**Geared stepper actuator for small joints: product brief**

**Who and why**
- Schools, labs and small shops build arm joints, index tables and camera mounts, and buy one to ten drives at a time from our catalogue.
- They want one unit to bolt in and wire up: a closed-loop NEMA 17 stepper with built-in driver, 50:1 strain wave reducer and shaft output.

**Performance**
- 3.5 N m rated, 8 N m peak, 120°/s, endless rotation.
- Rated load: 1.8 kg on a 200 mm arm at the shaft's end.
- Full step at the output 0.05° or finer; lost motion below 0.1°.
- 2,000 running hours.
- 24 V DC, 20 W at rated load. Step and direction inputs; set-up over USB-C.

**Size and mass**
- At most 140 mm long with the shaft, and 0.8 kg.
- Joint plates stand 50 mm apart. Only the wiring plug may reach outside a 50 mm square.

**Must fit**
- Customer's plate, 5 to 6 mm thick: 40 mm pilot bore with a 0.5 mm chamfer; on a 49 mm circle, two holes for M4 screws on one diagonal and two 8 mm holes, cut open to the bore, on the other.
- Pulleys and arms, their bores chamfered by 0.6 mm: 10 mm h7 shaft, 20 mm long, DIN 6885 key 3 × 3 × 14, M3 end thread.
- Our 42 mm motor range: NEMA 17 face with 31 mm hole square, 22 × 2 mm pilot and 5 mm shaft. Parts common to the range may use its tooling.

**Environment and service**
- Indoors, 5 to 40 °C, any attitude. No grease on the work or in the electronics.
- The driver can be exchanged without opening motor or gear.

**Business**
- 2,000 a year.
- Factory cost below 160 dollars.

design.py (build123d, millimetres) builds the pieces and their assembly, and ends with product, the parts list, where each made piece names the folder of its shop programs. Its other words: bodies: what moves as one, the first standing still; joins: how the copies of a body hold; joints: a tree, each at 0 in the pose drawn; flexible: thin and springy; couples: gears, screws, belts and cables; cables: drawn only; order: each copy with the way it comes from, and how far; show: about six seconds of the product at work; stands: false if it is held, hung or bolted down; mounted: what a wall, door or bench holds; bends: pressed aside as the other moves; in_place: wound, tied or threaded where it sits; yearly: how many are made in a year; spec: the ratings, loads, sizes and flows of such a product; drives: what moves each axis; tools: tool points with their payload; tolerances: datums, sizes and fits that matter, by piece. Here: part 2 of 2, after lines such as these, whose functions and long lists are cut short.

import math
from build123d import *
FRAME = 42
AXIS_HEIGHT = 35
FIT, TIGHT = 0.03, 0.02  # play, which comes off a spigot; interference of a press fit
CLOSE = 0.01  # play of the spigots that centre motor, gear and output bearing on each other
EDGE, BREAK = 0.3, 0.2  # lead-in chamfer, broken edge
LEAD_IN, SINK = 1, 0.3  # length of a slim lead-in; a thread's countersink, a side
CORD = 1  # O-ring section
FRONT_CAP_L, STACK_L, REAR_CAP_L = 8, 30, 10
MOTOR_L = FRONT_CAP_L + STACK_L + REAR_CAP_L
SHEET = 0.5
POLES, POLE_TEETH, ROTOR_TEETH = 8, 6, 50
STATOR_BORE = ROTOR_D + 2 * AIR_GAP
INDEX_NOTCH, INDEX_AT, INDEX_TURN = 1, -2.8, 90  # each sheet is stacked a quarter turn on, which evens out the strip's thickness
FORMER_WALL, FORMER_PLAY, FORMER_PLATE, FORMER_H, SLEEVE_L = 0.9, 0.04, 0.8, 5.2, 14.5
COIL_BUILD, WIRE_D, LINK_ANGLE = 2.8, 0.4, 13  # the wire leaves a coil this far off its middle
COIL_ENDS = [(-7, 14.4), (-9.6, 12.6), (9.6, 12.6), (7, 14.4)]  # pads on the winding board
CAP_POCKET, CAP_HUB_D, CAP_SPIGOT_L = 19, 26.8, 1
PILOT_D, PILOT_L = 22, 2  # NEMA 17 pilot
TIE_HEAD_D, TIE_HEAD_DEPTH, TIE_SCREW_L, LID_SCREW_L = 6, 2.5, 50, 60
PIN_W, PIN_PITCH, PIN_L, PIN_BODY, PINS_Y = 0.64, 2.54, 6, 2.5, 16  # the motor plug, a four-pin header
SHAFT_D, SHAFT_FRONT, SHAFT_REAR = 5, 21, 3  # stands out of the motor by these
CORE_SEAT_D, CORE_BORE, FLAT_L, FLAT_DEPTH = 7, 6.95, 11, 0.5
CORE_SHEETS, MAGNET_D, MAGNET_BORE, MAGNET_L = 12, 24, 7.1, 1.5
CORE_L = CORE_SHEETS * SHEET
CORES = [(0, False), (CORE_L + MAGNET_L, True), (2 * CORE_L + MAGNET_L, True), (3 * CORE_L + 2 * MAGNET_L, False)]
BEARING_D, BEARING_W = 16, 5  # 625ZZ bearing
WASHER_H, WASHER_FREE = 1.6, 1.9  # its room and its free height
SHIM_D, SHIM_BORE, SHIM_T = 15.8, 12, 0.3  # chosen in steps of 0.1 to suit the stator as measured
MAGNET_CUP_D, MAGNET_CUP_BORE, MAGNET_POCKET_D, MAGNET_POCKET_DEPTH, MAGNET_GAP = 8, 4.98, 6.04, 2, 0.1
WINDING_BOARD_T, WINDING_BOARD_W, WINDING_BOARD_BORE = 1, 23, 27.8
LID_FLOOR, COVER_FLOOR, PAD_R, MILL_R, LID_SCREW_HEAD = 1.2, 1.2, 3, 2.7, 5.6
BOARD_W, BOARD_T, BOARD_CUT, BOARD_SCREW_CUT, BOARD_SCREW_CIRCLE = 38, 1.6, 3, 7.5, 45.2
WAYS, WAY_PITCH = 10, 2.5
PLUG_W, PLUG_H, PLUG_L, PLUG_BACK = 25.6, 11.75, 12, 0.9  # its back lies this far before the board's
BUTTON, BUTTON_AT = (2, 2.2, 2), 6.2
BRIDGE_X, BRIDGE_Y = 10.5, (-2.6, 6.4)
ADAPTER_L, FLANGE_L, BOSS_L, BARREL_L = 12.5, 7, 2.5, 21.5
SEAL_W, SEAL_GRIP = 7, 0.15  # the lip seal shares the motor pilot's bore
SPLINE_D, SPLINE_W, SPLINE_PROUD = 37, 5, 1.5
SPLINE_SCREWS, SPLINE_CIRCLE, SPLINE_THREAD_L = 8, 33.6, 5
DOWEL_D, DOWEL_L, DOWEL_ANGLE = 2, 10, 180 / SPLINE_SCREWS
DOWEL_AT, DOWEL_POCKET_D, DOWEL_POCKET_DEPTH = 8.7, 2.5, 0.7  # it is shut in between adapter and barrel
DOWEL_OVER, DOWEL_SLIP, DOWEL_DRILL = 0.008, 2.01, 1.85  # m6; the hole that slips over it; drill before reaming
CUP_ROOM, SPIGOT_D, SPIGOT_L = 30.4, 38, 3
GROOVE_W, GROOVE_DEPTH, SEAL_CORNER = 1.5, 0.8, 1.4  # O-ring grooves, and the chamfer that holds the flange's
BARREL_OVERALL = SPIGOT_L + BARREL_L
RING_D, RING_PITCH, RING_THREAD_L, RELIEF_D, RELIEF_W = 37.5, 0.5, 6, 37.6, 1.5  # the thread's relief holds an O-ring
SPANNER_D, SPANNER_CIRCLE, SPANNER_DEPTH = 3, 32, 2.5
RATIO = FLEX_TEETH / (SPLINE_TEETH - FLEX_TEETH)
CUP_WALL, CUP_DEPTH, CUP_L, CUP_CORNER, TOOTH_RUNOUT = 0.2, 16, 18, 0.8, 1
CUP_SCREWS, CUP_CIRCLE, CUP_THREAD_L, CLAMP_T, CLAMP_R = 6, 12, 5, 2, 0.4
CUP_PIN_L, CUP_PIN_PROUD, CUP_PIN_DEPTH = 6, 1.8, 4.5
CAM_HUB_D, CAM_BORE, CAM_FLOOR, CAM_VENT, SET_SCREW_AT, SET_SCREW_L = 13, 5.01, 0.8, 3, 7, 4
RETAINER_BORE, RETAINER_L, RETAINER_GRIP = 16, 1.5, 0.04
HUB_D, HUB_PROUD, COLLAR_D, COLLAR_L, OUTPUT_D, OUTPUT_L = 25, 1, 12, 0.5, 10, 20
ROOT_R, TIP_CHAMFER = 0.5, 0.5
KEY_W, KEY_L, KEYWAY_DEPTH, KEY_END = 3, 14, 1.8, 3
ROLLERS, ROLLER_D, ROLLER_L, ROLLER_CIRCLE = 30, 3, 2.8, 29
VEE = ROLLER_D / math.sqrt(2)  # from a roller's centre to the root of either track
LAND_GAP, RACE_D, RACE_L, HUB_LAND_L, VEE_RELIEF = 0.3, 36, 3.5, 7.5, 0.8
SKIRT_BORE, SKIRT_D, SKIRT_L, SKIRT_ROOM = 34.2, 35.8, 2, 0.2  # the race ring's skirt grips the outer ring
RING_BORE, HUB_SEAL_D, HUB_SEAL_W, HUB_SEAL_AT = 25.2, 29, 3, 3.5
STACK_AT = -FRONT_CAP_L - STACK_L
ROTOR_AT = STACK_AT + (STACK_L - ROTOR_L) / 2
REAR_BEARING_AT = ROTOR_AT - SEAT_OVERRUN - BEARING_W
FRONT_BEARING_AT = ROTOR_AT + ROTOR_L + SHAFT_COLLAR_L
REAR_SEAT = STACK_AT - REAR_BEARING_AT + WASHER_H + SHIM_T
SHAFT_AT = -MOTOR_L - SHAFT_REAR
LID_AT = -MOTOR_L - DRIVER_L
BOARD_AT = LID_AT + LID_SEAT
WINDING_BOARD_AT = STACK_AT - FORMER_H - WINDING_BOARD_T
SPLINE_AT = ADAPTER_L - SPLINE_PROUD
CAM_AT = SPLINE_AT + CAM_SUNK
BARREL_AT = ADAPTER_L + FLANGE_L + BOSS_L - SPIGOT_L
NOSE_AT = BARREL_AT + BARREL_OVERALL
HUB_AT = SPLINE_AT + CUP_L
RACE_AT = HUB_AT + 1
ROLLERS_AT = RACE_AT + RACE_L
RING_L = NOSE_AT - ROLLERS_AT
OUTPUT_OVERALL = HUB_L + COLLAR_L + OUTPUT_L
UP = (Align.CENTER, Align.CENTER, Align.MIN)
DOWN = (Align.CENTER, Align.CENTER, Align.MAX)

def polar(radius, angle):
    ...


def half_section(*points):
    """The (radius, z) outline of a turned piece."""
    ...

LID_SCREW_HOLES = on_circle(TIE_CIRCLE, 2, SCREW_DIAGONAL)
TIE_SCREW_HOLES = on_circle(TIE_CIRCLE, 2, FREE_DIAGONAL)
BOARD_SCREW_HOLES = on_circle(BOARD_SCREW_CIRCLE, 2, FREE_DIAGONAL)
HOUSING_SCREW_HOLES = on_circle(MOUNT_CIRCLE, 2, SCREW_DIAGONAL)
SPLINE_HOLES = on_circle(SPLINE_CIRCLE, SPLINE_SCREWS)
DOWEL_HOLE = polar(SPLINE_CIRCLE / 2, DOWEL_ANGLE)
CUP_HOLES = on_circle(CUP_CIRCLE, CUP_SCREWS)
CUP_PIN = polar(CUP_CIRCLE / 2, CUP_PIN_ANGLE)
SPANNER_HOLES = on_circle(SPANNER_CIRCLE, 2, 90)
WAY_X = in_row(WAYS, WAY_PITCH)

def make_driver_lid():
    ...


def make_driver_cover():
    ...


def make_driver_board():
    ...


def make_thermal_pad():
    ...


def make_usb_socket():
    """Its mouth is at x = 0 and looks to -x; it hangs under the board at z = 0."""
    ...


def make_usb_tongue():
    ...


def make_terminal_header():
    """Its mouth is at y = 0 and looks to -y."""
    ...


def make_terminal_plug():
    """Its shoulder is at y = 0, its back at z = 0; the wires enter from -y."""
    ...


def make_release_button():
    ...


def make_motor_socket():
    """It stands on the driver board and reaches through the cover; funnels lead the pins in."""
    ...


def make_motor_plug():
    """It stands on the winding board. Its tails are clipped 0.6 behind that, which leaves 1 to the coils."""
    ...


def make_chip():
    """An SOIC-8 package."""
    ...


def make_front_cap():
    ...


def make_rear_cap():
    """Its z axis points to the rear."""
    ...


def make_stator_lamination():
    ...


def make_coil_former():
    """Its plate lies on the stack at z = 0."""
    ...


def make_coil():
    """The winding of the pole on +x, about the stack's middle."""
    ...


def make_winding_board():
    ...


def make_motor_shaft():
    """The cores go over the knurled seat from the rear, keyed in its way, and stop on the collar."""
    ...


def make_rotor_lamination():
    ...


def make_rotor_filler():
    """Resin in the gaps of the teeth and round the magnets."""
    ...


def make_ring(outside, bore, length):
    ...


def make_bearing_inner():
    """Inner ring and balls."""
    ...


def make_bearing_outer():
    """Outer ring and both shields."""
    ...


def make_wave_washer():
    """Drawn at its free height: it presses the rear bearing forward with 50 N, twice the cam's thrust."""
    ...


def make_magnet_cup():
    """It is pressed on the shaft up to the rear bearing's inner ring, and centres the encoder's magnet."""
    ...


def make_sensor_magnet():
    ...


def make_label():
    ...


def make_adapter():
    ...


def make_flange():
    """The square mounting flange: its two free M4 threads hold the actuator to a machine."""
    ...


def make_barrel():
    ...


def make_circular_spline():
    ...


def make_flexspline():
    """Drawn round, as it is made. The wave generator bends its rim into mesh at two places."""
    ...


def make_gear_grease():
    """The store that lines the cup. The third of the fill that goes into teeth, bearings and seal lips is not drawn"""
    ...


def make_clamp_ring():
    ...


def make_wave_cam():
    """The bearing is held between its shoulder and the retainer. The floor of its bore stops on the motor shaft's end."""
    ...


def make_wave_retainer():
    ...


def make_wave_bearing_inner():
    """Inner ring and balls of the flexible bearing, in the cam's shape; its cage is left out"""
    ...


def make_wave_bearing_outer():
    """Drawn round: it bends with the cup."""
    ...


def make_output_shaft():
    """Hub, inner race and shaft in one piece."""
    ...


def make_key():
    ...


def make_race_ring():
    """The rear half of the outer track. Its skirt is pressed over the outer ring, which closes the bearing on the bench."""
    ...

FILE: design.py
def make_outer_ring():
    """The front half of the outer track, with the seal's seat. Graded rollers set the preload.

    A pin spanner screws the closed bearing into the barrel, which clamps both halves of the track together.
    """
    spigot, neck, land = (SKIRT_BORE + TIGHT) / 2, (RACE_D - FIT) / 2, ROLLER_CIRCLE / 2 + LAND_GAP
    shoulder, thread, floor = SKIRT_L + SKIRT_ROOM, RING_L - RING_THREAD_L, HUB_SEAL_AT + HUB_SEAL_W
    with BuildPart() as ring:
        revolve(half_section(
            (ROLLER_CIRCLE / 2 + VEE, 0), (spigot - BREAK, 0), (spigot, BREAK), (spigot, shoulder), (neck - BREAK, shoulder),
            (neck, shoulder + BREAK), (neck, thread), (RING_D / 2, thread + RING_D / 2 - neck), (RING_D / 2, RING_L - EDGE),
            (RING_D / 2 - EDGE, RING_L), (RING_BORE / 2 + EDGE, RING_L), (RING_BORE / 2, RING_L - EDGE), (RING_BORE / 2, floor),
            (HUB_SEAL_D / 2, floor), (HUB_SEAL_D / 2, HUB_SEAL_AT), (land, HUB_SEAL_AT - LEAD_IN), (land, VEE - LAND_GAP)), Axis.Z)
        fillet(ring.edges().filter_by_position(Axis.Z, floor, floor).sort_by(SortBy.LENGTH)[-1], ROOT_R)
        with Locations(*[(x, y, RING_L) for x, y in SPANNER_HOLES]):
            CounterSinkHole(SPANNER_D / 2, SPANNER_D / 2 + BREAK, SPANNER_DEPTH, 90)
    return ring.part


# ================================================================ standard parts
def make_roller():
    with BuildPart() as roller:
        Cylinder(ROLLER_D / 2, ROLLER_L)
        chamfer(roller.edges().filter_by(GeomType.CIRCLE), 0.2)
    return roller.part


def make_lip_seal(shaft, bore, width):
    """Its open side, at the top, faces the grease."""
    wall = min(width, (bore - shaft) / 2) / 4
    lip, outside, back = shaft / 2 - SEAL_GRIP, bore / 2 + SEAL_GRIP, shaft / 2 + wall
    with BuildPart() as seal:
        revolve(half_section(
            (shaft / 2 + wall / 4, 0), (outside - ROOT_R, 0), (outside, ROOT_R), (outside, width), (outside - wall, width),
            (outside - wall, wall), (back, wall), (back, width - wall / 2), (lip + wall / 2, width - wall / 2), (lip, width - wall),
            (shaft / 2 + wall / 4, wall)), Axis.Z)
    return seal.part


def make_o_ring(bore):
    with BuildPart() as ring:
        Torus((bore + CORD) / 2, CORD / 2)
    return ring.part


def make_dowel(length):
    with BuildPart() as dowel:
        Cylinder((DOWEL_D + DOWEL_OVER) / 2, length, align=UP)
        chamfer(dowel.edges().filter_by(GeomType.CIRCLE), 0.2)
    return dowel.part


def hex_socket(across_flats, z):
    with BuildSketch(Plane.XY.offset(z)) as socket:
        RegularPolygon(across_flats / 2, 6, major_radius=False)
    return socket.sketch


def make_cap_screw(d, length):
    """ISO 4762."""
    head, key = {1.6: (3, 1.5), 2.5: (4.5, 2), 4: (7, 3)}[d]
    with BuildPart() as screw:
        Cylinder(head / 2, d, align=UP)
        chamfer(screw.edges().sort_by(Axis.Z)[-1], d / 10)
        Cylinder(d / 2, length, align=DOWN)
        chamfer(screw.edges().sort_by(Axis.Z)[0], 0.12 * d)
        extrude(hex_socket(key, d), -0.55 * d, mode=Mode.SUBTRACT)
    return screw.part


def make_pan_screw(d, length):
    """ISO 7045."""
    head, height = {2: (4, 1.6), 3: (5.6, 2.4)}[d]
    with BuildPart() as screw:
        Cylinder(head / 2, height, align=UP)
        fillet(screw.edges().sort_by(Axis.Z)[-1], height / 2)
        Cylinder(d / 2, length, align=DOWN)
        chamfer(screw.edges().sort_by(Axis.Z)[0], 0.12 * d)
        with Locations((0, 0, height)):
            for turn in (0, 90):
                Box(d, d / 5, height / 2, rotation=(0, 0, turn), align=DOWN, mode=Mode.SUBTRACT)
    return screw.part


def make_lid_screw():
    """DIN 965 M3."""
    with BuildPart() as screw:
        Cylinder(3 / 2, LID_SCREW_L, align=DOWN)
        chamfer(screw.edges().sort_by(Axis.Z)[0], EDGE)
        Cone(3 / 2, LID_SCREW_HEAD / 2, (LID_SCREW_HEAD - 3) / 2, align=DOWN)
        for turn in (0, 90):
            Box(2.8, 0.6, 1.2, rotation=(0, 0, turn), align=DOWN, mode=Mode.SUBTRACT)
    return screw.part


def make_set_screw():
    """ISO 4026 M3."""
    with BuildPart() as screw:
        Cylinder(3 / 2, SET_SCREW_L, align=DOWN)
        chamfer(screw.edges().sort_by(Axis.Z)[0], 0.36)
        extrude(hex_socket(1.5, 0), -1.5, mode=Mode.SUBTRACT)
    return screw.part


# ================================================================ assembly
AXIS = Plane((0, 0, AXIS_HEIGHT), x_dir=(0, 1, 0), z_dir=(1, 0, 0)).location
REARWARD = Rot(0, 180, 0)


def at(station, x=0, y=0):
    """A place along the axis; x runs away from the label's side, y upward."""
    return AXIS * Pos(x, y, station)


def spot(station, x=0, y=0):
    return [station, x, AXIS_HEIGHT + y]


def copies(name, count, first=1):
    return [f"{name}-{k}" for k in range(first, first + count)]


STATOR_SHEETS = round(STACK_L / SHEET)
MAGNETS_AT = [ROTOR_AT + CORE_L, ROTOR_AT + 3 * CORE_L + MAGNET_L]
ROLLER_ANGLES = [360 * k / ROLLERS for k in range(ROLLERS)]
BOARD_FRONT = BOARD_AT + BOARD_T
ROTOR_SHEETS = [at(ROTOR_AT + z + (k + over) * SHEET) * Rot(180 * over, 0, 0) for z, over in CORES for k in range(CORE_SHEETS)]

if __name__ == "__main__":
    stator_lamination, rotor_lamination = make_stator_lamination(), make_rotor_lamination()
    former, coil, roller = make_coil_former(), make_coil(), make_roller()
    bearing_inner, bearing_outer = make_bearing_inner(), make_bearing_outer()
    magnet, chip, button = make_ring(MAGNET_D, MAGNET_BORE, MAGNET_L), make_chip(), make_release_button()
    barrel_seal = make_o_ring(RACE_D)
    assembly = Compound(children=[
        at(ADAPTER_L) * make_flange(),  # Flange-1
        at(0) * make_adapter(),  # Adapter-1
        at(BARREL_AT) * make_barrel(),  # Barrel-1
        at(SPLINE_AT) * make_circular_spline(),  # Circular spline-1
        at(DOWEL_AT, *DOWEL_HOLE) * make_dowel(DOWEL_L),  # Dowel-1
        *[at(SPLINE_AT, *p) * REARWARD * make_cap_screw(1.6, 12) for p in SPLINE_HOLES],  # Spline screw
        *[at(ADAPTER_L + FLANGE_L, *p) * make_cap_screw(4, 16) for p in HOUSING_SCREW_HOLES],  # Housing screw
        at(PILOT_L) * make_lip_seal(SHAFT_D, PILOT_D, SEAL_W),  # Input seal-1
        at(ADAPTER_L + GROOVE_DEPTH / 2) * make_o_ring(SPLINE_D),  # Flange seal-1
        at(BARREL_AT + SPIGOT_L / 2) * barrel_seal,  # Barrel seal-1
        at(NOSE_AT - RING_THREAD_L - RELIEF_W / 2) * barrel_seal,  # Barrel seal-2
        at(ROLLERS_AT + HUB_SEAL_AT + HUB_SEAL_W) * REARWARD * make_lip_seal(HUB_D, HUB_SEAL_D, HUB_SEAL_W),  # Output seal-1
        at(RACE_AT) * make_race_ring(),  # Race ring-1
        at(ROLLERS_AT) * make_outer_ring(),  # Outer ring-1
        *[at(ROLLERS_AT) * Rot(0, 0, a) * Pos(ROLLER_CIRCLE / 2) * Rot(0, 45 * (-1) ** k, 0) * roller for k, a in enumerate(ROLLER_ANGLES)],  # Roller
        at(HUB_AT) * make_output_shaft(),  # Output shaft-1
        at(HUB_AT + OUTPUT_OVERALL - KEY_END - KEY_L / 2, OUTPUT_D / 2 - KEYWAY_DEPTH) * make_key(),  # Key-1
        at(HUB_AT - CUP_PIN_PROUD, *CUP_PIN) * make_dowel(CUP_PIN_L),  # Cup pin-1
        at(SPLINE_AT) * make_flexspline(),  # Flexspline-1
        at(SPLINE_AT + CUP_DEPTH - CLAMP_T) * make_clamp_ring(),  # Clamp ring-1
        *[at(SPLINE_AT + CUP_DEPTH - CLAMP_T, *p) * REARWARD * make_cap_screw(2.5, 8) for p in CUP_HOLES],  # Cup screw
        at(SPLINE_AT) * make_gear_grease(),  # Gear grease-1
        at(CAM_AT) * make_wave_cam(),  # Wave cam-1
        at(CAM_AT - RETAINER_L) * make_wave_retainer(),  # Wave retainer-1
        at(CAM_AT) * make_wave_bearing_inner(),  # Wave bearing inner-1
        at(CAM_AT) * make_wave_bearing_outer(),  # Wave bearing outer-1
        at(CAM_AT + SET_SCREW_AT, SHAFT_D / 2 - FLAT_DEPTH + SET_SCREW_L) * Rot(0, 90, 0) * make_set_screw(),  # Set screw-1
        at(CAM_AT + SET_SCREW_AT, 0, SHAFT_D / 2 + SET_SCREW_L) * Rot(-90, 0, 0) * make_set_screw(),  # Set screw-2
        at(-FRONT_CAP_L) * make_front_cap(),  # Front cap-1
        at(STACK_AT) * REARWARD * make_rear_cap(),  # Rear cap-1
        *[at(STACK_AT + k * SHEET) * Rot(0, 0, k * INDEX_TURN) * stator_lamination for k in range(STATOR_SHEETS)],  # Stator lamination
        at(-FRONT_CAP_L) * former,  # Coil former-1
        at(STACK_AT) * REARWARD * former,  # Coil former-2
        *[at(STACK_AT + STACK_L / 2) * Rot(0, 0, 360 * k / POLES) * coil for k in range(POLES)],  # Coil
        at(STACK_AT - FORMER_H) * REARWARD * make_winding_board(),  # Winding board-1
        *[at(TIE_HEAD_DEPTH - MOTOR_L, *p) * REARWARD * make_pan_screw(3, TIE_SCREW_L) for p in TIE_SCREW_HOLES],  # Tie screw
        at(SHAFT_AT) * make_motor_shaft(),  # Motor shaft-1
        *[place * rotor_lamination for place in ROTOR_SHEETS],  # Rotor lamination
        *[at(z + over * MAGNET_L) * Rot(180 * over, 0, 0) * magnet for over, z in enumerate(MAGNETS_AT)],  # Rotor magnet
        at(ROTOR_AT) * make_rotor_filler(),  # Rotor filler-1
        *[at(z) * bearing_inner for z in (FRONT_BEARING_AT, REAR_BEARING_AT)],  # Motor bearing inner
        *[at(z) * bearing_outer for z in (FRONT_BEARING_AT, REAR_BEARING_AT)],  # Motor bearing outer
        at(REAR_BEARING_AT - WASHER_H) * make_wave_washer(),  # Wave washer-1
        at(STACK_AT - REAR_SEAT) * make_ring(SHIM_D, SHIM_BORE, SHIM_T),  # Shim-1
        at(REAR_BEARING_AT) * REARWARD * make_magnet_cup(),  # Magnet cup-1
        at(SHAFT_AT - MAGNET_GAP) * REARWARD * make_sensor_magnet(),  # Encoder magnet-1
        at(STACK_AT + STACK_L / 2 + 0.5, -FRAME / 2) * Rot(0, -90, 0) * make_label(),  # Label-1
        at(BOARD_AT) * make_driver_cover(),  # Driver cover-1
        at(LID_AT) * make_driver_lid(),  # Driver lid-1
        at(BOARD_AT) * make_driver_board(),  # Driver board-1
        *[at(BOARD_FRONT, *p) * make_pan_screw(2, 5) for p in BOARD_SCREW_HOLES],  # Board screw
        *[at(LID_AT, *p) * REARWARD * make_lid_screw() for p in LID_SCREW_HOLES],  # Lid screw
        at(BOARD_FRONT) * chip,  # Encoder chip-1
        *[at(BOARD_AT, BRIDGE_X, y) * REARWARD * chip for y in BRIDGE_Y],  # Bridge chip
        at(LID_AT + LID_FLOOR, BRIDGE_X, sum(BRIDGE_Y) / 2) * make_thermal_pad(),  # Thermal pad-1
        at(BOARD_AT, -FRAME / 2) * make_usb_socket(),  # USB socket-1
        at(BOARD_AT, -FRAME / 2) * make_usb_tongue(),  # USB tongue-1
        at(BOARD_FRONT, 0, PINS_Y) * make_motor_socket(),  # Motor socket-1
        at(WINDING_BOARD_AT, 0, PINS_Y) * REARWARD * make_motor_plug(),  # Motor plug-1
        at(BOARD_FRONT, 0, -FRAME / 2) * make_terminal_header(),  # Terminal header-1
        at(BOARD_AT + PLUG_BACK, 0, -FRAME / 2) * make_terminal_plug(),  # Terminal plug-1
        *[at(BOARD_AT + PLUG_BACK + BUTTON_AT, x, -FRAME / 2 - PLUG_L) * button for x in WAY_X],  # Release button
    ])

FRONT, REAR = [1, 0, 0], [-1, 0, 0]
STATOR, ROTOR = copies("Stator lamination", STATOR_SHEETS), copies("Rotor lamination", 4 * CORE_SHEETS)
PACKS = [ROTOR[k:k + CORE_SHEETS] for k in range(0, len(ROTOR), CORE_SHEETS)]
MOTOR_PAINT = "#2c2b2e paint"
TERMINAL_PLUG = "spring terminal plug FK-MC 0,5/10-ST-2,5, 160 V 4 A"
MOTOR_BEARING = "deep groove ball bearing 625ZZ, 5 x 16 x 5"
WAVE_BEARING = "flexible thin-section ball bearing 21 x 28 x 4"
USB_SOCKET = "USB-C receptacle USB4105, 16 pins"
CAP_SPIGOT_BAND = {"at": [(STATOR_BORE - FIT) / 2, 0, -CAP_SPIGOT_L / 2], "size": "js6", "position": 0.02}


def put(*names, way=FRONT, travel=30):
    return {"put": list(names), "from": way, "travel": travel}


def thread(d, pitch, start, end, male=False):
    return {"male": male, "d": d, "pitch": pitch, "from": list(start), "to": list(end)}


def stacked(group, sheets):
    """Sheets that are stacked on a mandrel, and baked so that their varnish bonds them."""
    return {"group": group, "steps": [{"put": sheets[:1]}, *[put(sheet, travel=5) for sheet in sheets[1:]]]}


def coil_links(first_pad, poles, last_pad, radius):
    """The wire of one phase from its pad, clockwise over the rear ends of its four coils, given by their angles, to its other pad."""
    level = STACK_AT - FORMER_PLATE - COIL_BUILD - WIRE_D / 2

    def point(angle, way=-1):
        return ["frame", spot(level, *polar(radius, angle)), [0, *polar(way, angle + 90)]]

    def tail(pad, pole):
        way = math.copysign(1, math.sin(math.radians(pole) - math.atan2(pad[1], pad[0])))
        return [["frame", spot(WINDING_BOARD_AT + WINDING_BOARD_T, *pad), FRONT], point(pole - way * LINK_ANGLE * (pole % 90 == 0), way)]

    runs = [[point(a - LINK_ANGLE), point((a + b) / 2), point(b + LINK_ANGLE)] for a, b in zip(poles, poles[1:])]
    return [{"d": WIRE_D, "finish": "copper", "through": run} for run in (tail(first_pad, poles[0]), *runs, tail(last_pad, poles[-1]))]


product = {
    "name": "Closed-loop NEMA 17 stepper with 50:1 strain wave reducer",
    "yearly": 2000,
    "pieces": {
        "Flange": {"folder": "flange", "material": "aluminium 6061-T6", "finish": "aluminium"},
        "Adapter": {"folder": "adapter", "material": "aluminium 6061-T6", "finish": "aluminium"},
        "Barrel": {"folder": "barrel", "material": "aluminium 6061-T6", "finish": "aluminium",
                   "threads": [thread(RING_D, RING_PITCH, (0, 0, BARREL_OVERALL), (0, 0, BARREL_OVERALL - RING_THREAD_L))]},
        "Circular spline": {"folder": "circular_spline", "material": "alloy steel 42CrMo4", "finish": "steel"},
        "Flexspline": {"folder": "flexspline", "material": "alloy steel 42CrMo4", "finish": "steel", "flexible": True},
        "Clamp ring": {"folder": "clamp_ring", "material": "steel C45", "finish": "steel"},
        "Wave cam": {"folder": "wave_cam", "material": "steel C45", "finish": "steel"},
        "Wave retainer": {"folder": "wave_retainer", "material": "steel C45", "finish": "steel"},
        "Output shaft": {"folder": "output_shaft", "material": "bearing steel 100Cr6", "finish": "blackened steel"},
        "Race ring": {"folder": "race_ring", "material": "bearing steel 100Cr6", "finish": "steel"},
        "Outer ring": {"folder": "outer_ring", "material": "bearing steel 100Cr6", "finish": "blackened steel",
                       "threads": [thread(RING_D, RING_PITCH, (0, 0, RING_L), (0, 0, RING_L - RING_THREAD_L), male=True)]},
        "Front cap": {"folder": "front_cap", "material": "aluminium A380", "finish": MOTOR_PAINT},
        "Rear cap": {"folder": "rear_cap", "material": "aluminium A380", "finish": MOTOR_PAINT},
        # the sheets carry bonding varnish; the stack is honed, and painted on its outside, only once it is bonded
        "Stator lamination": {"folder": "stator_lamination", "material": "electrical steel M400-50A", "finish": MOTOR_PAINT},
        # these carry the same varnish; the rotor is ground to its diameter after the resin has set, not stamped to it
        "Rotor lamination": {"folder": "rotor_lamination", "material": "electrical steel M400-50A", "finish": "steel"},
        "Coil former": {"folder": "coil_former", "material": "PA6", "finish": "white plastic"},
        "Motor shaft": {"folder": "motor_shaft", "material": "stainless steel 303", "finish": "stainless steel"},
        "Magnet cup": {"folder": "magnet_cup", "material": "aluminium 6061-T6", "finish": "aluminium"},
        "Winding board": {"folder": "winding_board", "material": "FR4", "finish": "green plastic"},
        "Driver cover": {"folder": "driver_cover", "material": "aluminium 6061-T6", "finish": "black anodised"},
        "Driver lid": {"folder": "driver_lid", "material": "aluminium 6061-T6", "finish": "black anodised"},
        "Driver board": {"folder": "driver_board", "material": "FR4", "finish": "green plastic"},
        "Thermal pad": {"bought": "self-adhesive thermal gap pad 5 x 15 x 1.5, 3 W/mK", "material": "silicone",
                        "finish": "light blue rubber", "grams": 0.3},
        # a coil is wound in place from one wire with the others of its phase, and is drawn as a solid ring
        "Coil": {"bought": "enamelled copper wire 0.4 mm, 33 turns, 1.7 A", "material": "copper", "finish": "copper", "grams": 3.4},
        # the second magnet is turned over: both north faces look at the two middle cores
        "Rotor magnet": {"bought": "NdFeB ring magnet 24 x 7.1 x 1.5, magnetised along its axis, north face marked", "material": "steel",
                         "finish": "nickel", "grams": 4.6},
        "Rotor filler": {"bought": "epoxy casting resin, green", "finish": "#3c9a62 plastic", "grams": 1.3},
        "Encoder magnet": {"bought": "MAGNET 6x2.5"},  # magnetised across its diameter
        "Motor bearing inner": {"bought": MOTOR_BEARING, "material": "steel", "finish": "steel", "grams": 1.9},
        "Motor bearing outer": {"bought": MOTOR_BEARING, "material": "steel", "finish": "steel", "grams": 3},
        "Wave washer": {"bought": "wave washer 12 x 15.6 x 0.3, three waves, 50 N at 1.6", "material": "spring steel",
                        "finish": "blackened steel", "grams": 0.19, "flexible": True},
        "Shim": {"bought": "shim ring 12 x 15.8 x 0.3", "material": "steel", "finish": "steel", "grams": 0.2},
        "Wave bearing inner": {"bought": WAVE_BEARING, "material": "steel", "finish": "steel", "grams": 2.6},
        "Wave bearing outer": {"bought": WAVE_BEARING, "material": "steel", "finish": "steel", "grams": 1.7, "flexible": True},
        "Roller": {"bought": "bearing roller 3 x 2.8, hardened and ground", "material": "bearing steel 100Cr6", "finish": "steel",
                   "grams": 0.15},
        "Gear grease": {"bought": "lithium soap grease for strain wave gears, NLGI 2", "material": "grease", "finish": "#d8b45a plastic",
                        "grams": 3},
        "Input seal": {"bought": "rotary shaft lip seal 5 x 22 x 7 NBR", "material": "rubber NBR", "finish": "black rubber", "grams": 3},
        "Flange seal": {"bought": "ORING 37x1"},
        "Barrel seal": {"bought": "ORING 36x1"},
        "Output seal": {"bought": "rotary shaft lip seal 25 x 29 x 3 NBR, without spring", "material": "rubber NBR",
                        "finish": "black rubber", "grams": 0.8},
        "Key": {"bought": "parallel key DIN 6885 A 3 x 3 x 14", "material": "steel C45", "finish": "steel", "grams": 0.9},
        "Dowel": {"bought": "hardened dowel pin ISO 8734 2 m6 x 10", "material": "bearing steel 100Cr6", "finish": "steel", "grams": 0.25},
        "Cup pin": {"bought": "hardened dowel pin ISO 8734 2 m6 x 6", "material": "bearing steel 100Cr6", "finish": "steel", "grams": 0.15},
        "Spline screw": {"bought": "ISO4762 M1.6x12", "finish": "blackened steel"},
        "Cup screw": {"bought": "ISO4762 M2.5x8", "finish": "blackened steel"},
        "Housing screw": {"bought": "ISO4762 M4x16", "finish": "blackened steel"},
        "Set screw": {"bought": "ISO4026 M3x4", "finish": "blackened steel"},
        "Tie screw": {"bought": "extra long pan head screw M3 x 50, head 5.6 x 2.4 to GB/T 818, cross recess", "material": "steel",
                      "finish": "zinc steel", "grams": 2.6, "threads": [thread(3, 0.5, (0, 0, 0), (0, 0, -TIE_SCREW_L), male=True)]},
        "Lid screw": {"bought": "countersunk screw DIN 965 M3 x 60, cross recess", "material": "steel", "finish": "blackened steel",
                      "grams": 2.9, "threads": [thread(3, 0.5, (0, 0, 25 - LID_SCREW_L), (0, 0, -LID_SCREW_L), male=True)]},
        "Board screw": {"bought": "ISO7045 M2x5"},
        "Label": {"bought": "self-adhesive polyester label 26 x 16", "material": "PET", "finish": "white plastic", "grams": 0.05},
        "Encoder chip": {"bought": "magnetic encoder chip MT6816CT, 14 bit, 3.3 V", "finish": "black plastic", "grams": 0.1},
        "Bridge chip": {"bought": "H-bridge motor driver chip A4950, mixed decay, 40 V 3.5 A", "finish": "black plastic", "grams": 0.1},
        "USB socket": {"bought": USB_SOCKET, "material": "stainless steel 304", "finish": "stainless steel", "grams": 0.6},
        "USB tongue": {"bought": USB_SOCKET, "finish": "black plastic", "grams": 0.2},

        "Motor socket": {"bought": "board-to-board socket 1 x 4, pitch 2.54, 8.5 high, 3 A", "finish": "black plastic", "grams": 0.4},
        "Motor plug": {"bought": "pin header plug 1 x 4, pitch 2.54, 3 A", "finish": "black plastic", "grams": 0.2},
        "Terminal header": {"bought": "terminal header MC 0,5/10-G-2,5, 160 V 4 A", "finish": "#6fc08c plastic", "grams": 2},
        "Terminal plug": {"bought": TERMINAL_PLUG, "finish": "#6fc08c plastic", "grams": 6},
        "Release button": {"bought": TERMINAL_PLUG, "finish": "#f58a5a plastic", "grams": 0.03},
    },
    "bodies": {
        "frame": ["Flange-1"],
        "output": ["Output shaft-1", "Key-1", "Flexspline-1", "Clamp ring-1", "Wave bearing outer-1", "Cup pin-1", "Gear grease-1",
                   *copies("Cup screw", CUP_SCREWS)],
        "rotor": ["Motor shaft-1", *ROTOR, *copies("Rotor magnet", 2), *copies("Motor bearing inner", 2), "Rotor filler-1",
                  "Magnet cup-1", "Encoder magnet-1", "Wave cam-1", "Wave retainer-1", "Wave bearing inner-1", *copies("Set screw", 2)],
    },
    "joins": [
        *[[a, b, "glue"] for pack in (STATOR, *PACKS) for a, b in zip(pack, pack[1:])],  # bonding varnish
        *[[sheet, "Motor shaft-1", "press"] for sheet in ROTOR],
        ["Rotor magnet-1", PACKS[1][0], "glue"],
        ["Rotor magnet-2", PACKS[3][0], "glue"],
        ["Rotor filler-1", "Rotor magnet-1", "glue"],
        *[[ring, "Motor shaft-1", "press"] for ring in copies("Motor bearing inner", 2)],
        ["Magnet cup-1", "Motor shaft-1", "press"],
        ["Encoder magnet-1", "Magnet cup-1", "glue"],
        *[[coil, former, "tie"] for coil in copies("Coil", POLES) for former in copies("Coil former", 2)],
        ["Winding board-1", "Coil former-2", "glue"],  # between two pegs
        ["Motor plug-1", "Winding board-1", "solder"],
        ["Label-1", STATOR[STATOR_SHEETS // 2], "glue"],  # it sticks to all the sheets under it
        ["Wave bearing inner-1", "Wave cam-1", "press"],
        ["Wave retainer-1", "Wave cam-1", "press"],
        ["Race ring-1", "Outer ring-1", "press"],
        ["Input seal-1", "Adapter-1", "press"],
        ["Output seal-1", "Outer ring-1", "press"],
        ["Dowel-1", "Flange-1", "press"],  # and set with retaining compound
        ["Cup pin-1", "Output shaft-1", "press"],
        ["Key-1", "Output shaft-1", "press"],
        *[[part, "Driver board-1", "solder"]
          for part in ("Encoder chip-1", *copies("Bridge chip", 2), "USB socket-1", "Motor socket-1", "Terminal header-1")],
        ["USB tongue-1", "USB socket-1", "crimp"],
        ["Thermal pad-1", "Driver lid-1", "glue"],
        ["Motor plug-1", "Motor socket-1", "press"],  # both plugs hold by their contact springs, and pull out by hand
        ["Terminal plug-1", "Terminal header-1", "press"],
    ],
    "joints": [
        {"name": "output", "type": "hinge", "on": "frame", "moves": "output", "at": spot(ROLLERS_AT), "axis": FRONT},
        {"name": "rotor", "type": "hinge", "on": "frame", "moves": "rotor", "at": spot(FRONT_BEARING_AT + BEARING_W / 2), "axis": FRONT},
    ],
    "couples": [{"follows": "rotor", "drive": "output", "ratio": -RATIO, "between": ["Wave cam-1", "Flexspline-1"]}],
    "bends": [["Wave bearing outer-1", "Wave bearing inner-1"]],
    "drives": [{"joint": "output", "by": [STATOR[STATOR_SHEETS // 2], ROTOR[2 * CORE_SHEETS]], "rated": 3.5, "peak": 8, "speed": 120,
                "brake": False}],
    # The rated load is 1.8 kg on the user's arm of 200 mm, which is no part of the product; it hangs at the shaft's end
    "tools": [{"on": "Output shaft-1", "at": spot(HUB_AT + OUTPUT_OVERALL), "payload_kg": 1.8}],
    # Rails: 24 V (12 to 26) 2 A from terminals 1 and 2, through fuse and reverse diode; 3.3 V 0.6 A from the board's step-down converter.
    # Motor: phases A and B, 1.7 A each, from bridges U3 and U4 through socket J3, the motor plug, the winding board and the wires below.
    # Braking: from 28 V a chopper on the board burns up to 4.7 W; the rated load, lowered at full speed, returns about 3 W.
    # Encoder: chip U2 on the driver board, on the controller's SPI; it needs no cable.
    # Common, step (to 200 kHz), direction, enable, alarm and RS-485: terminals 3 to 10.
    # USB-C, for set-up: socket J2, through the TVS array U11 to the controller.
    # There is no holding brake; an outside relay cuts the 24 V to stop. A hanging load then turns the output back and so feeds
    # the controller, which damps the fall with the chopper and by shorting the phases.
    "cables": [*coil_links(COIL_ENDS[3], (0, -90, -180, -270), COIL_ENDS[0], 17.3),
               *coil_links(COIL_ENDS[2], (45, -45, -135, -225), COIL_ENDS[1], 16.7)],
    "order": [
        stacked("stack", STATOR),
        {"group": "winding board", "steps": [
            {"put": ["Winding board-1"]},
            put("Motor plug-1", way=REAR, travel=10)]},
        {"group": "stator", "steps": [
            {"put": ["@stack"]},
            put("Coil former-1"),  # each with its gate toward a side of the stack
            put("Coil former-2", way=REAR),
            *[{"put": [coil], "in_place": "wound"} for coil in copies("Coil", POLES)],  # within a phase, right and left hand in turn
            put("@winding board", way=REAR, travel=10)]},
        *[stacked(f"core {k + 1}", pack) for k, pack in enumerate(PACKS)],
        {"group": "rotor", "steps": [
            {"put": ["Motor shaft-1"]},
            *[put(part, way=REAR, travel=50) for part in ("@core 4", "Rotor magnet-2", "@core 3", "@core 2", "Rotor magnet-1", "@core 1")],
            {"put": ["Rotor filler-1"], "in_place": "poured"},
            put("Motor bearing inner-1", "Motor bearing outer-1", travel=40),
            put("Motor bearing inner-2", "Motor bearing outer-2", way=REAR),
            put("Magnet cup-1", way=REAR, travel=15),
            put("Encoder magnet-1", way=REAR, travel=10)]},
        {"group": "wave generator", "steps": [  # the bearing is packed with grease
            {"put": ["Wave cam-1"]},
            put("Wave bearing inner-1", "Wave bearing outer-1", way=REAR, travel=10),
            put("Wave retainer-1", way=REAR, travel=10)]},
        {"group": "output bearing", "steps": [  # built nose down, the rollers laid in grease; its drag is tried before it goes in
            {"put": ["Outer ring-1"]},
            put("Output seal-1", way=REAR, travel=10),
            put("Output shaft-1", way=REAR, travel=40),
            *[put(roller, way=[-1, *polar(1, a)], travel=8) for roller, a in zip(copies("Roller", ROLLERS), ROLLER_ANGLES)],
            put("Race ring-1", way=REAR, travel=15),
            put("Cup pin-1", way=REAR, travel=10)]},
        {"group": "flange", "steps": [  # the spline's teeth are filled with grease
            {"put": ["Flange-1"]},
            put("Dowel-1", way=REAR, travel=15),
            put("Circular spline-1", way=REAR, travel=15)]},
        {"group": "reducer", "steps": [
            {"put": ["Barrel-1"]},
            put("Barrel seal-1", way=REAR, travel=10),
            put("Barrel seal-2", travel=15),
            put("@output bearing"),
            put("Flexspline-1", way=REAR),
            put("Clamp ring-1", way=REAR),
            put(*copies("Cup screw", CUP_SCREWS), way=REAR),
            put("Gear grease-1", way=REAR),  # laid in by a dispenser
            put("@flange", way=REAR),
            put(*copies("Spline screw", SPLINE_SCREWS), way=REAR),
            put("Flange seal-1", way=REAR, travel=10)]},
        {"group": "driver board", "steps": [
            {"put": ["Driver board-1"]},
            put(*copies("Bridge chip", 2), way=REAR, travel=10),
            put("USB socket-1", "USB tongue-1", way=REAR, travel=10),
            put("Encoder chip-1", "Motor socket-1", "Terminal header-1", travel=15)]},
        {"group": "driver", "steps": [
            {"put": ["Driver lid-1"]},
            put("Thermal pad-1", travel=10),
            put("@driver board", travel=15),
            put(*copies("Board screw", 2), travel=15)]},
        {"put": ["Rear cap-1"]},  # the motor is built upright on it
        put("Shim-1", travel=15),
        put("Wave washer-1", travel=15),
        put("@stator"),
        put("@rotor", travel=60),
        put("Front cap-1", travel=40),
        put("Adapter-1"),
        put(*copies("Tie screw", 2), way=REAR, travel=60),
        put("Input seal-1"),
        put("@wave generator"),
        put("Set screw-1", way=[0, 1, 0]),
        put("Set screw-2", way=[0, 0, 1]),
        put("@reducer"),  # it slides on without a press; the rotor is turned slowly meanwhile, so that the teeth find their gaps
        put(*copies("Housing screw", 2), travel=45),  # tightened in turn while the rotor runs, so that the gear centres itself on the cam
        put("Driver cover-1", way=REAR, travel=15),
        put("@driver", way=REAR, travel=20),  # its socket takes the motor plug on the way
        put(*copies("Lid screw", 2), way=REAR, travel=70),
        put("Terminal plug-1", *copies("Release button", WAYS), way=[0, 0, -1], travel=15),
        put("Key-1", way=[0, 1, 0], travel=20),
        put("Label-1", way=[0, -1, 0], travel=10),
    ],
    "show": [
        {"move": {"output": 180}, "seconds": 1.8},
        {"move": {"output": 90}, "seconds": 1},
        {"move": {"output": 360}, "seconds": 2.6},
    ],
    # The cam is rigid, so the seats that centre it in the circular spline are held close; so is the spigot that grips its retainer.
    "tolerances": {
        "Front cap": {"features": [{"at": [(PILOT_D - CLOSE) / 2, 0, FRONT_CAP_L + PILOT_L / 2], "size": "js6"},
                                   {"at": [BEARING_D / 2, 0, BEARING_W], "size": "H7", "position": 0.02}, CAP_SPIGOT_BAND]},
        "Rear cap": {"features": [CAP_SPIGOT_BAND]},
        "Adapter": {"datums": [[0, (SPLINE_D + FRAME) / 4, ADAPTER_L], [SPLINE_D / 2, 0, SPLINE_AT], [0, FRAME / 2, ADAPTER_L / 2]],
                    "features": [{"at": [PILOT_D / 2, 0, PILOT_L], "size": "H6", "position": 0.015}]},
        "Wave cam": {"features": [{"at": [(RETAINER_BORE + RETAINER_GRIP) / 2, 0, -RETAINER_L / 2], "size": "h6"}]},
    },
    "stands": False,
    "mounted": ["Flange-1"],
    "spec": {
        "grams": 660,
        "size": [127, 42, 56],
        "mates": [["Front cap-1", "NEMA 17"], ["Flange-1", "PCD 49"]],
        "volts": 24,
        "watts": 20,
        "loads": [{"joint": "output", "newton_metres": 8}],
    },
}
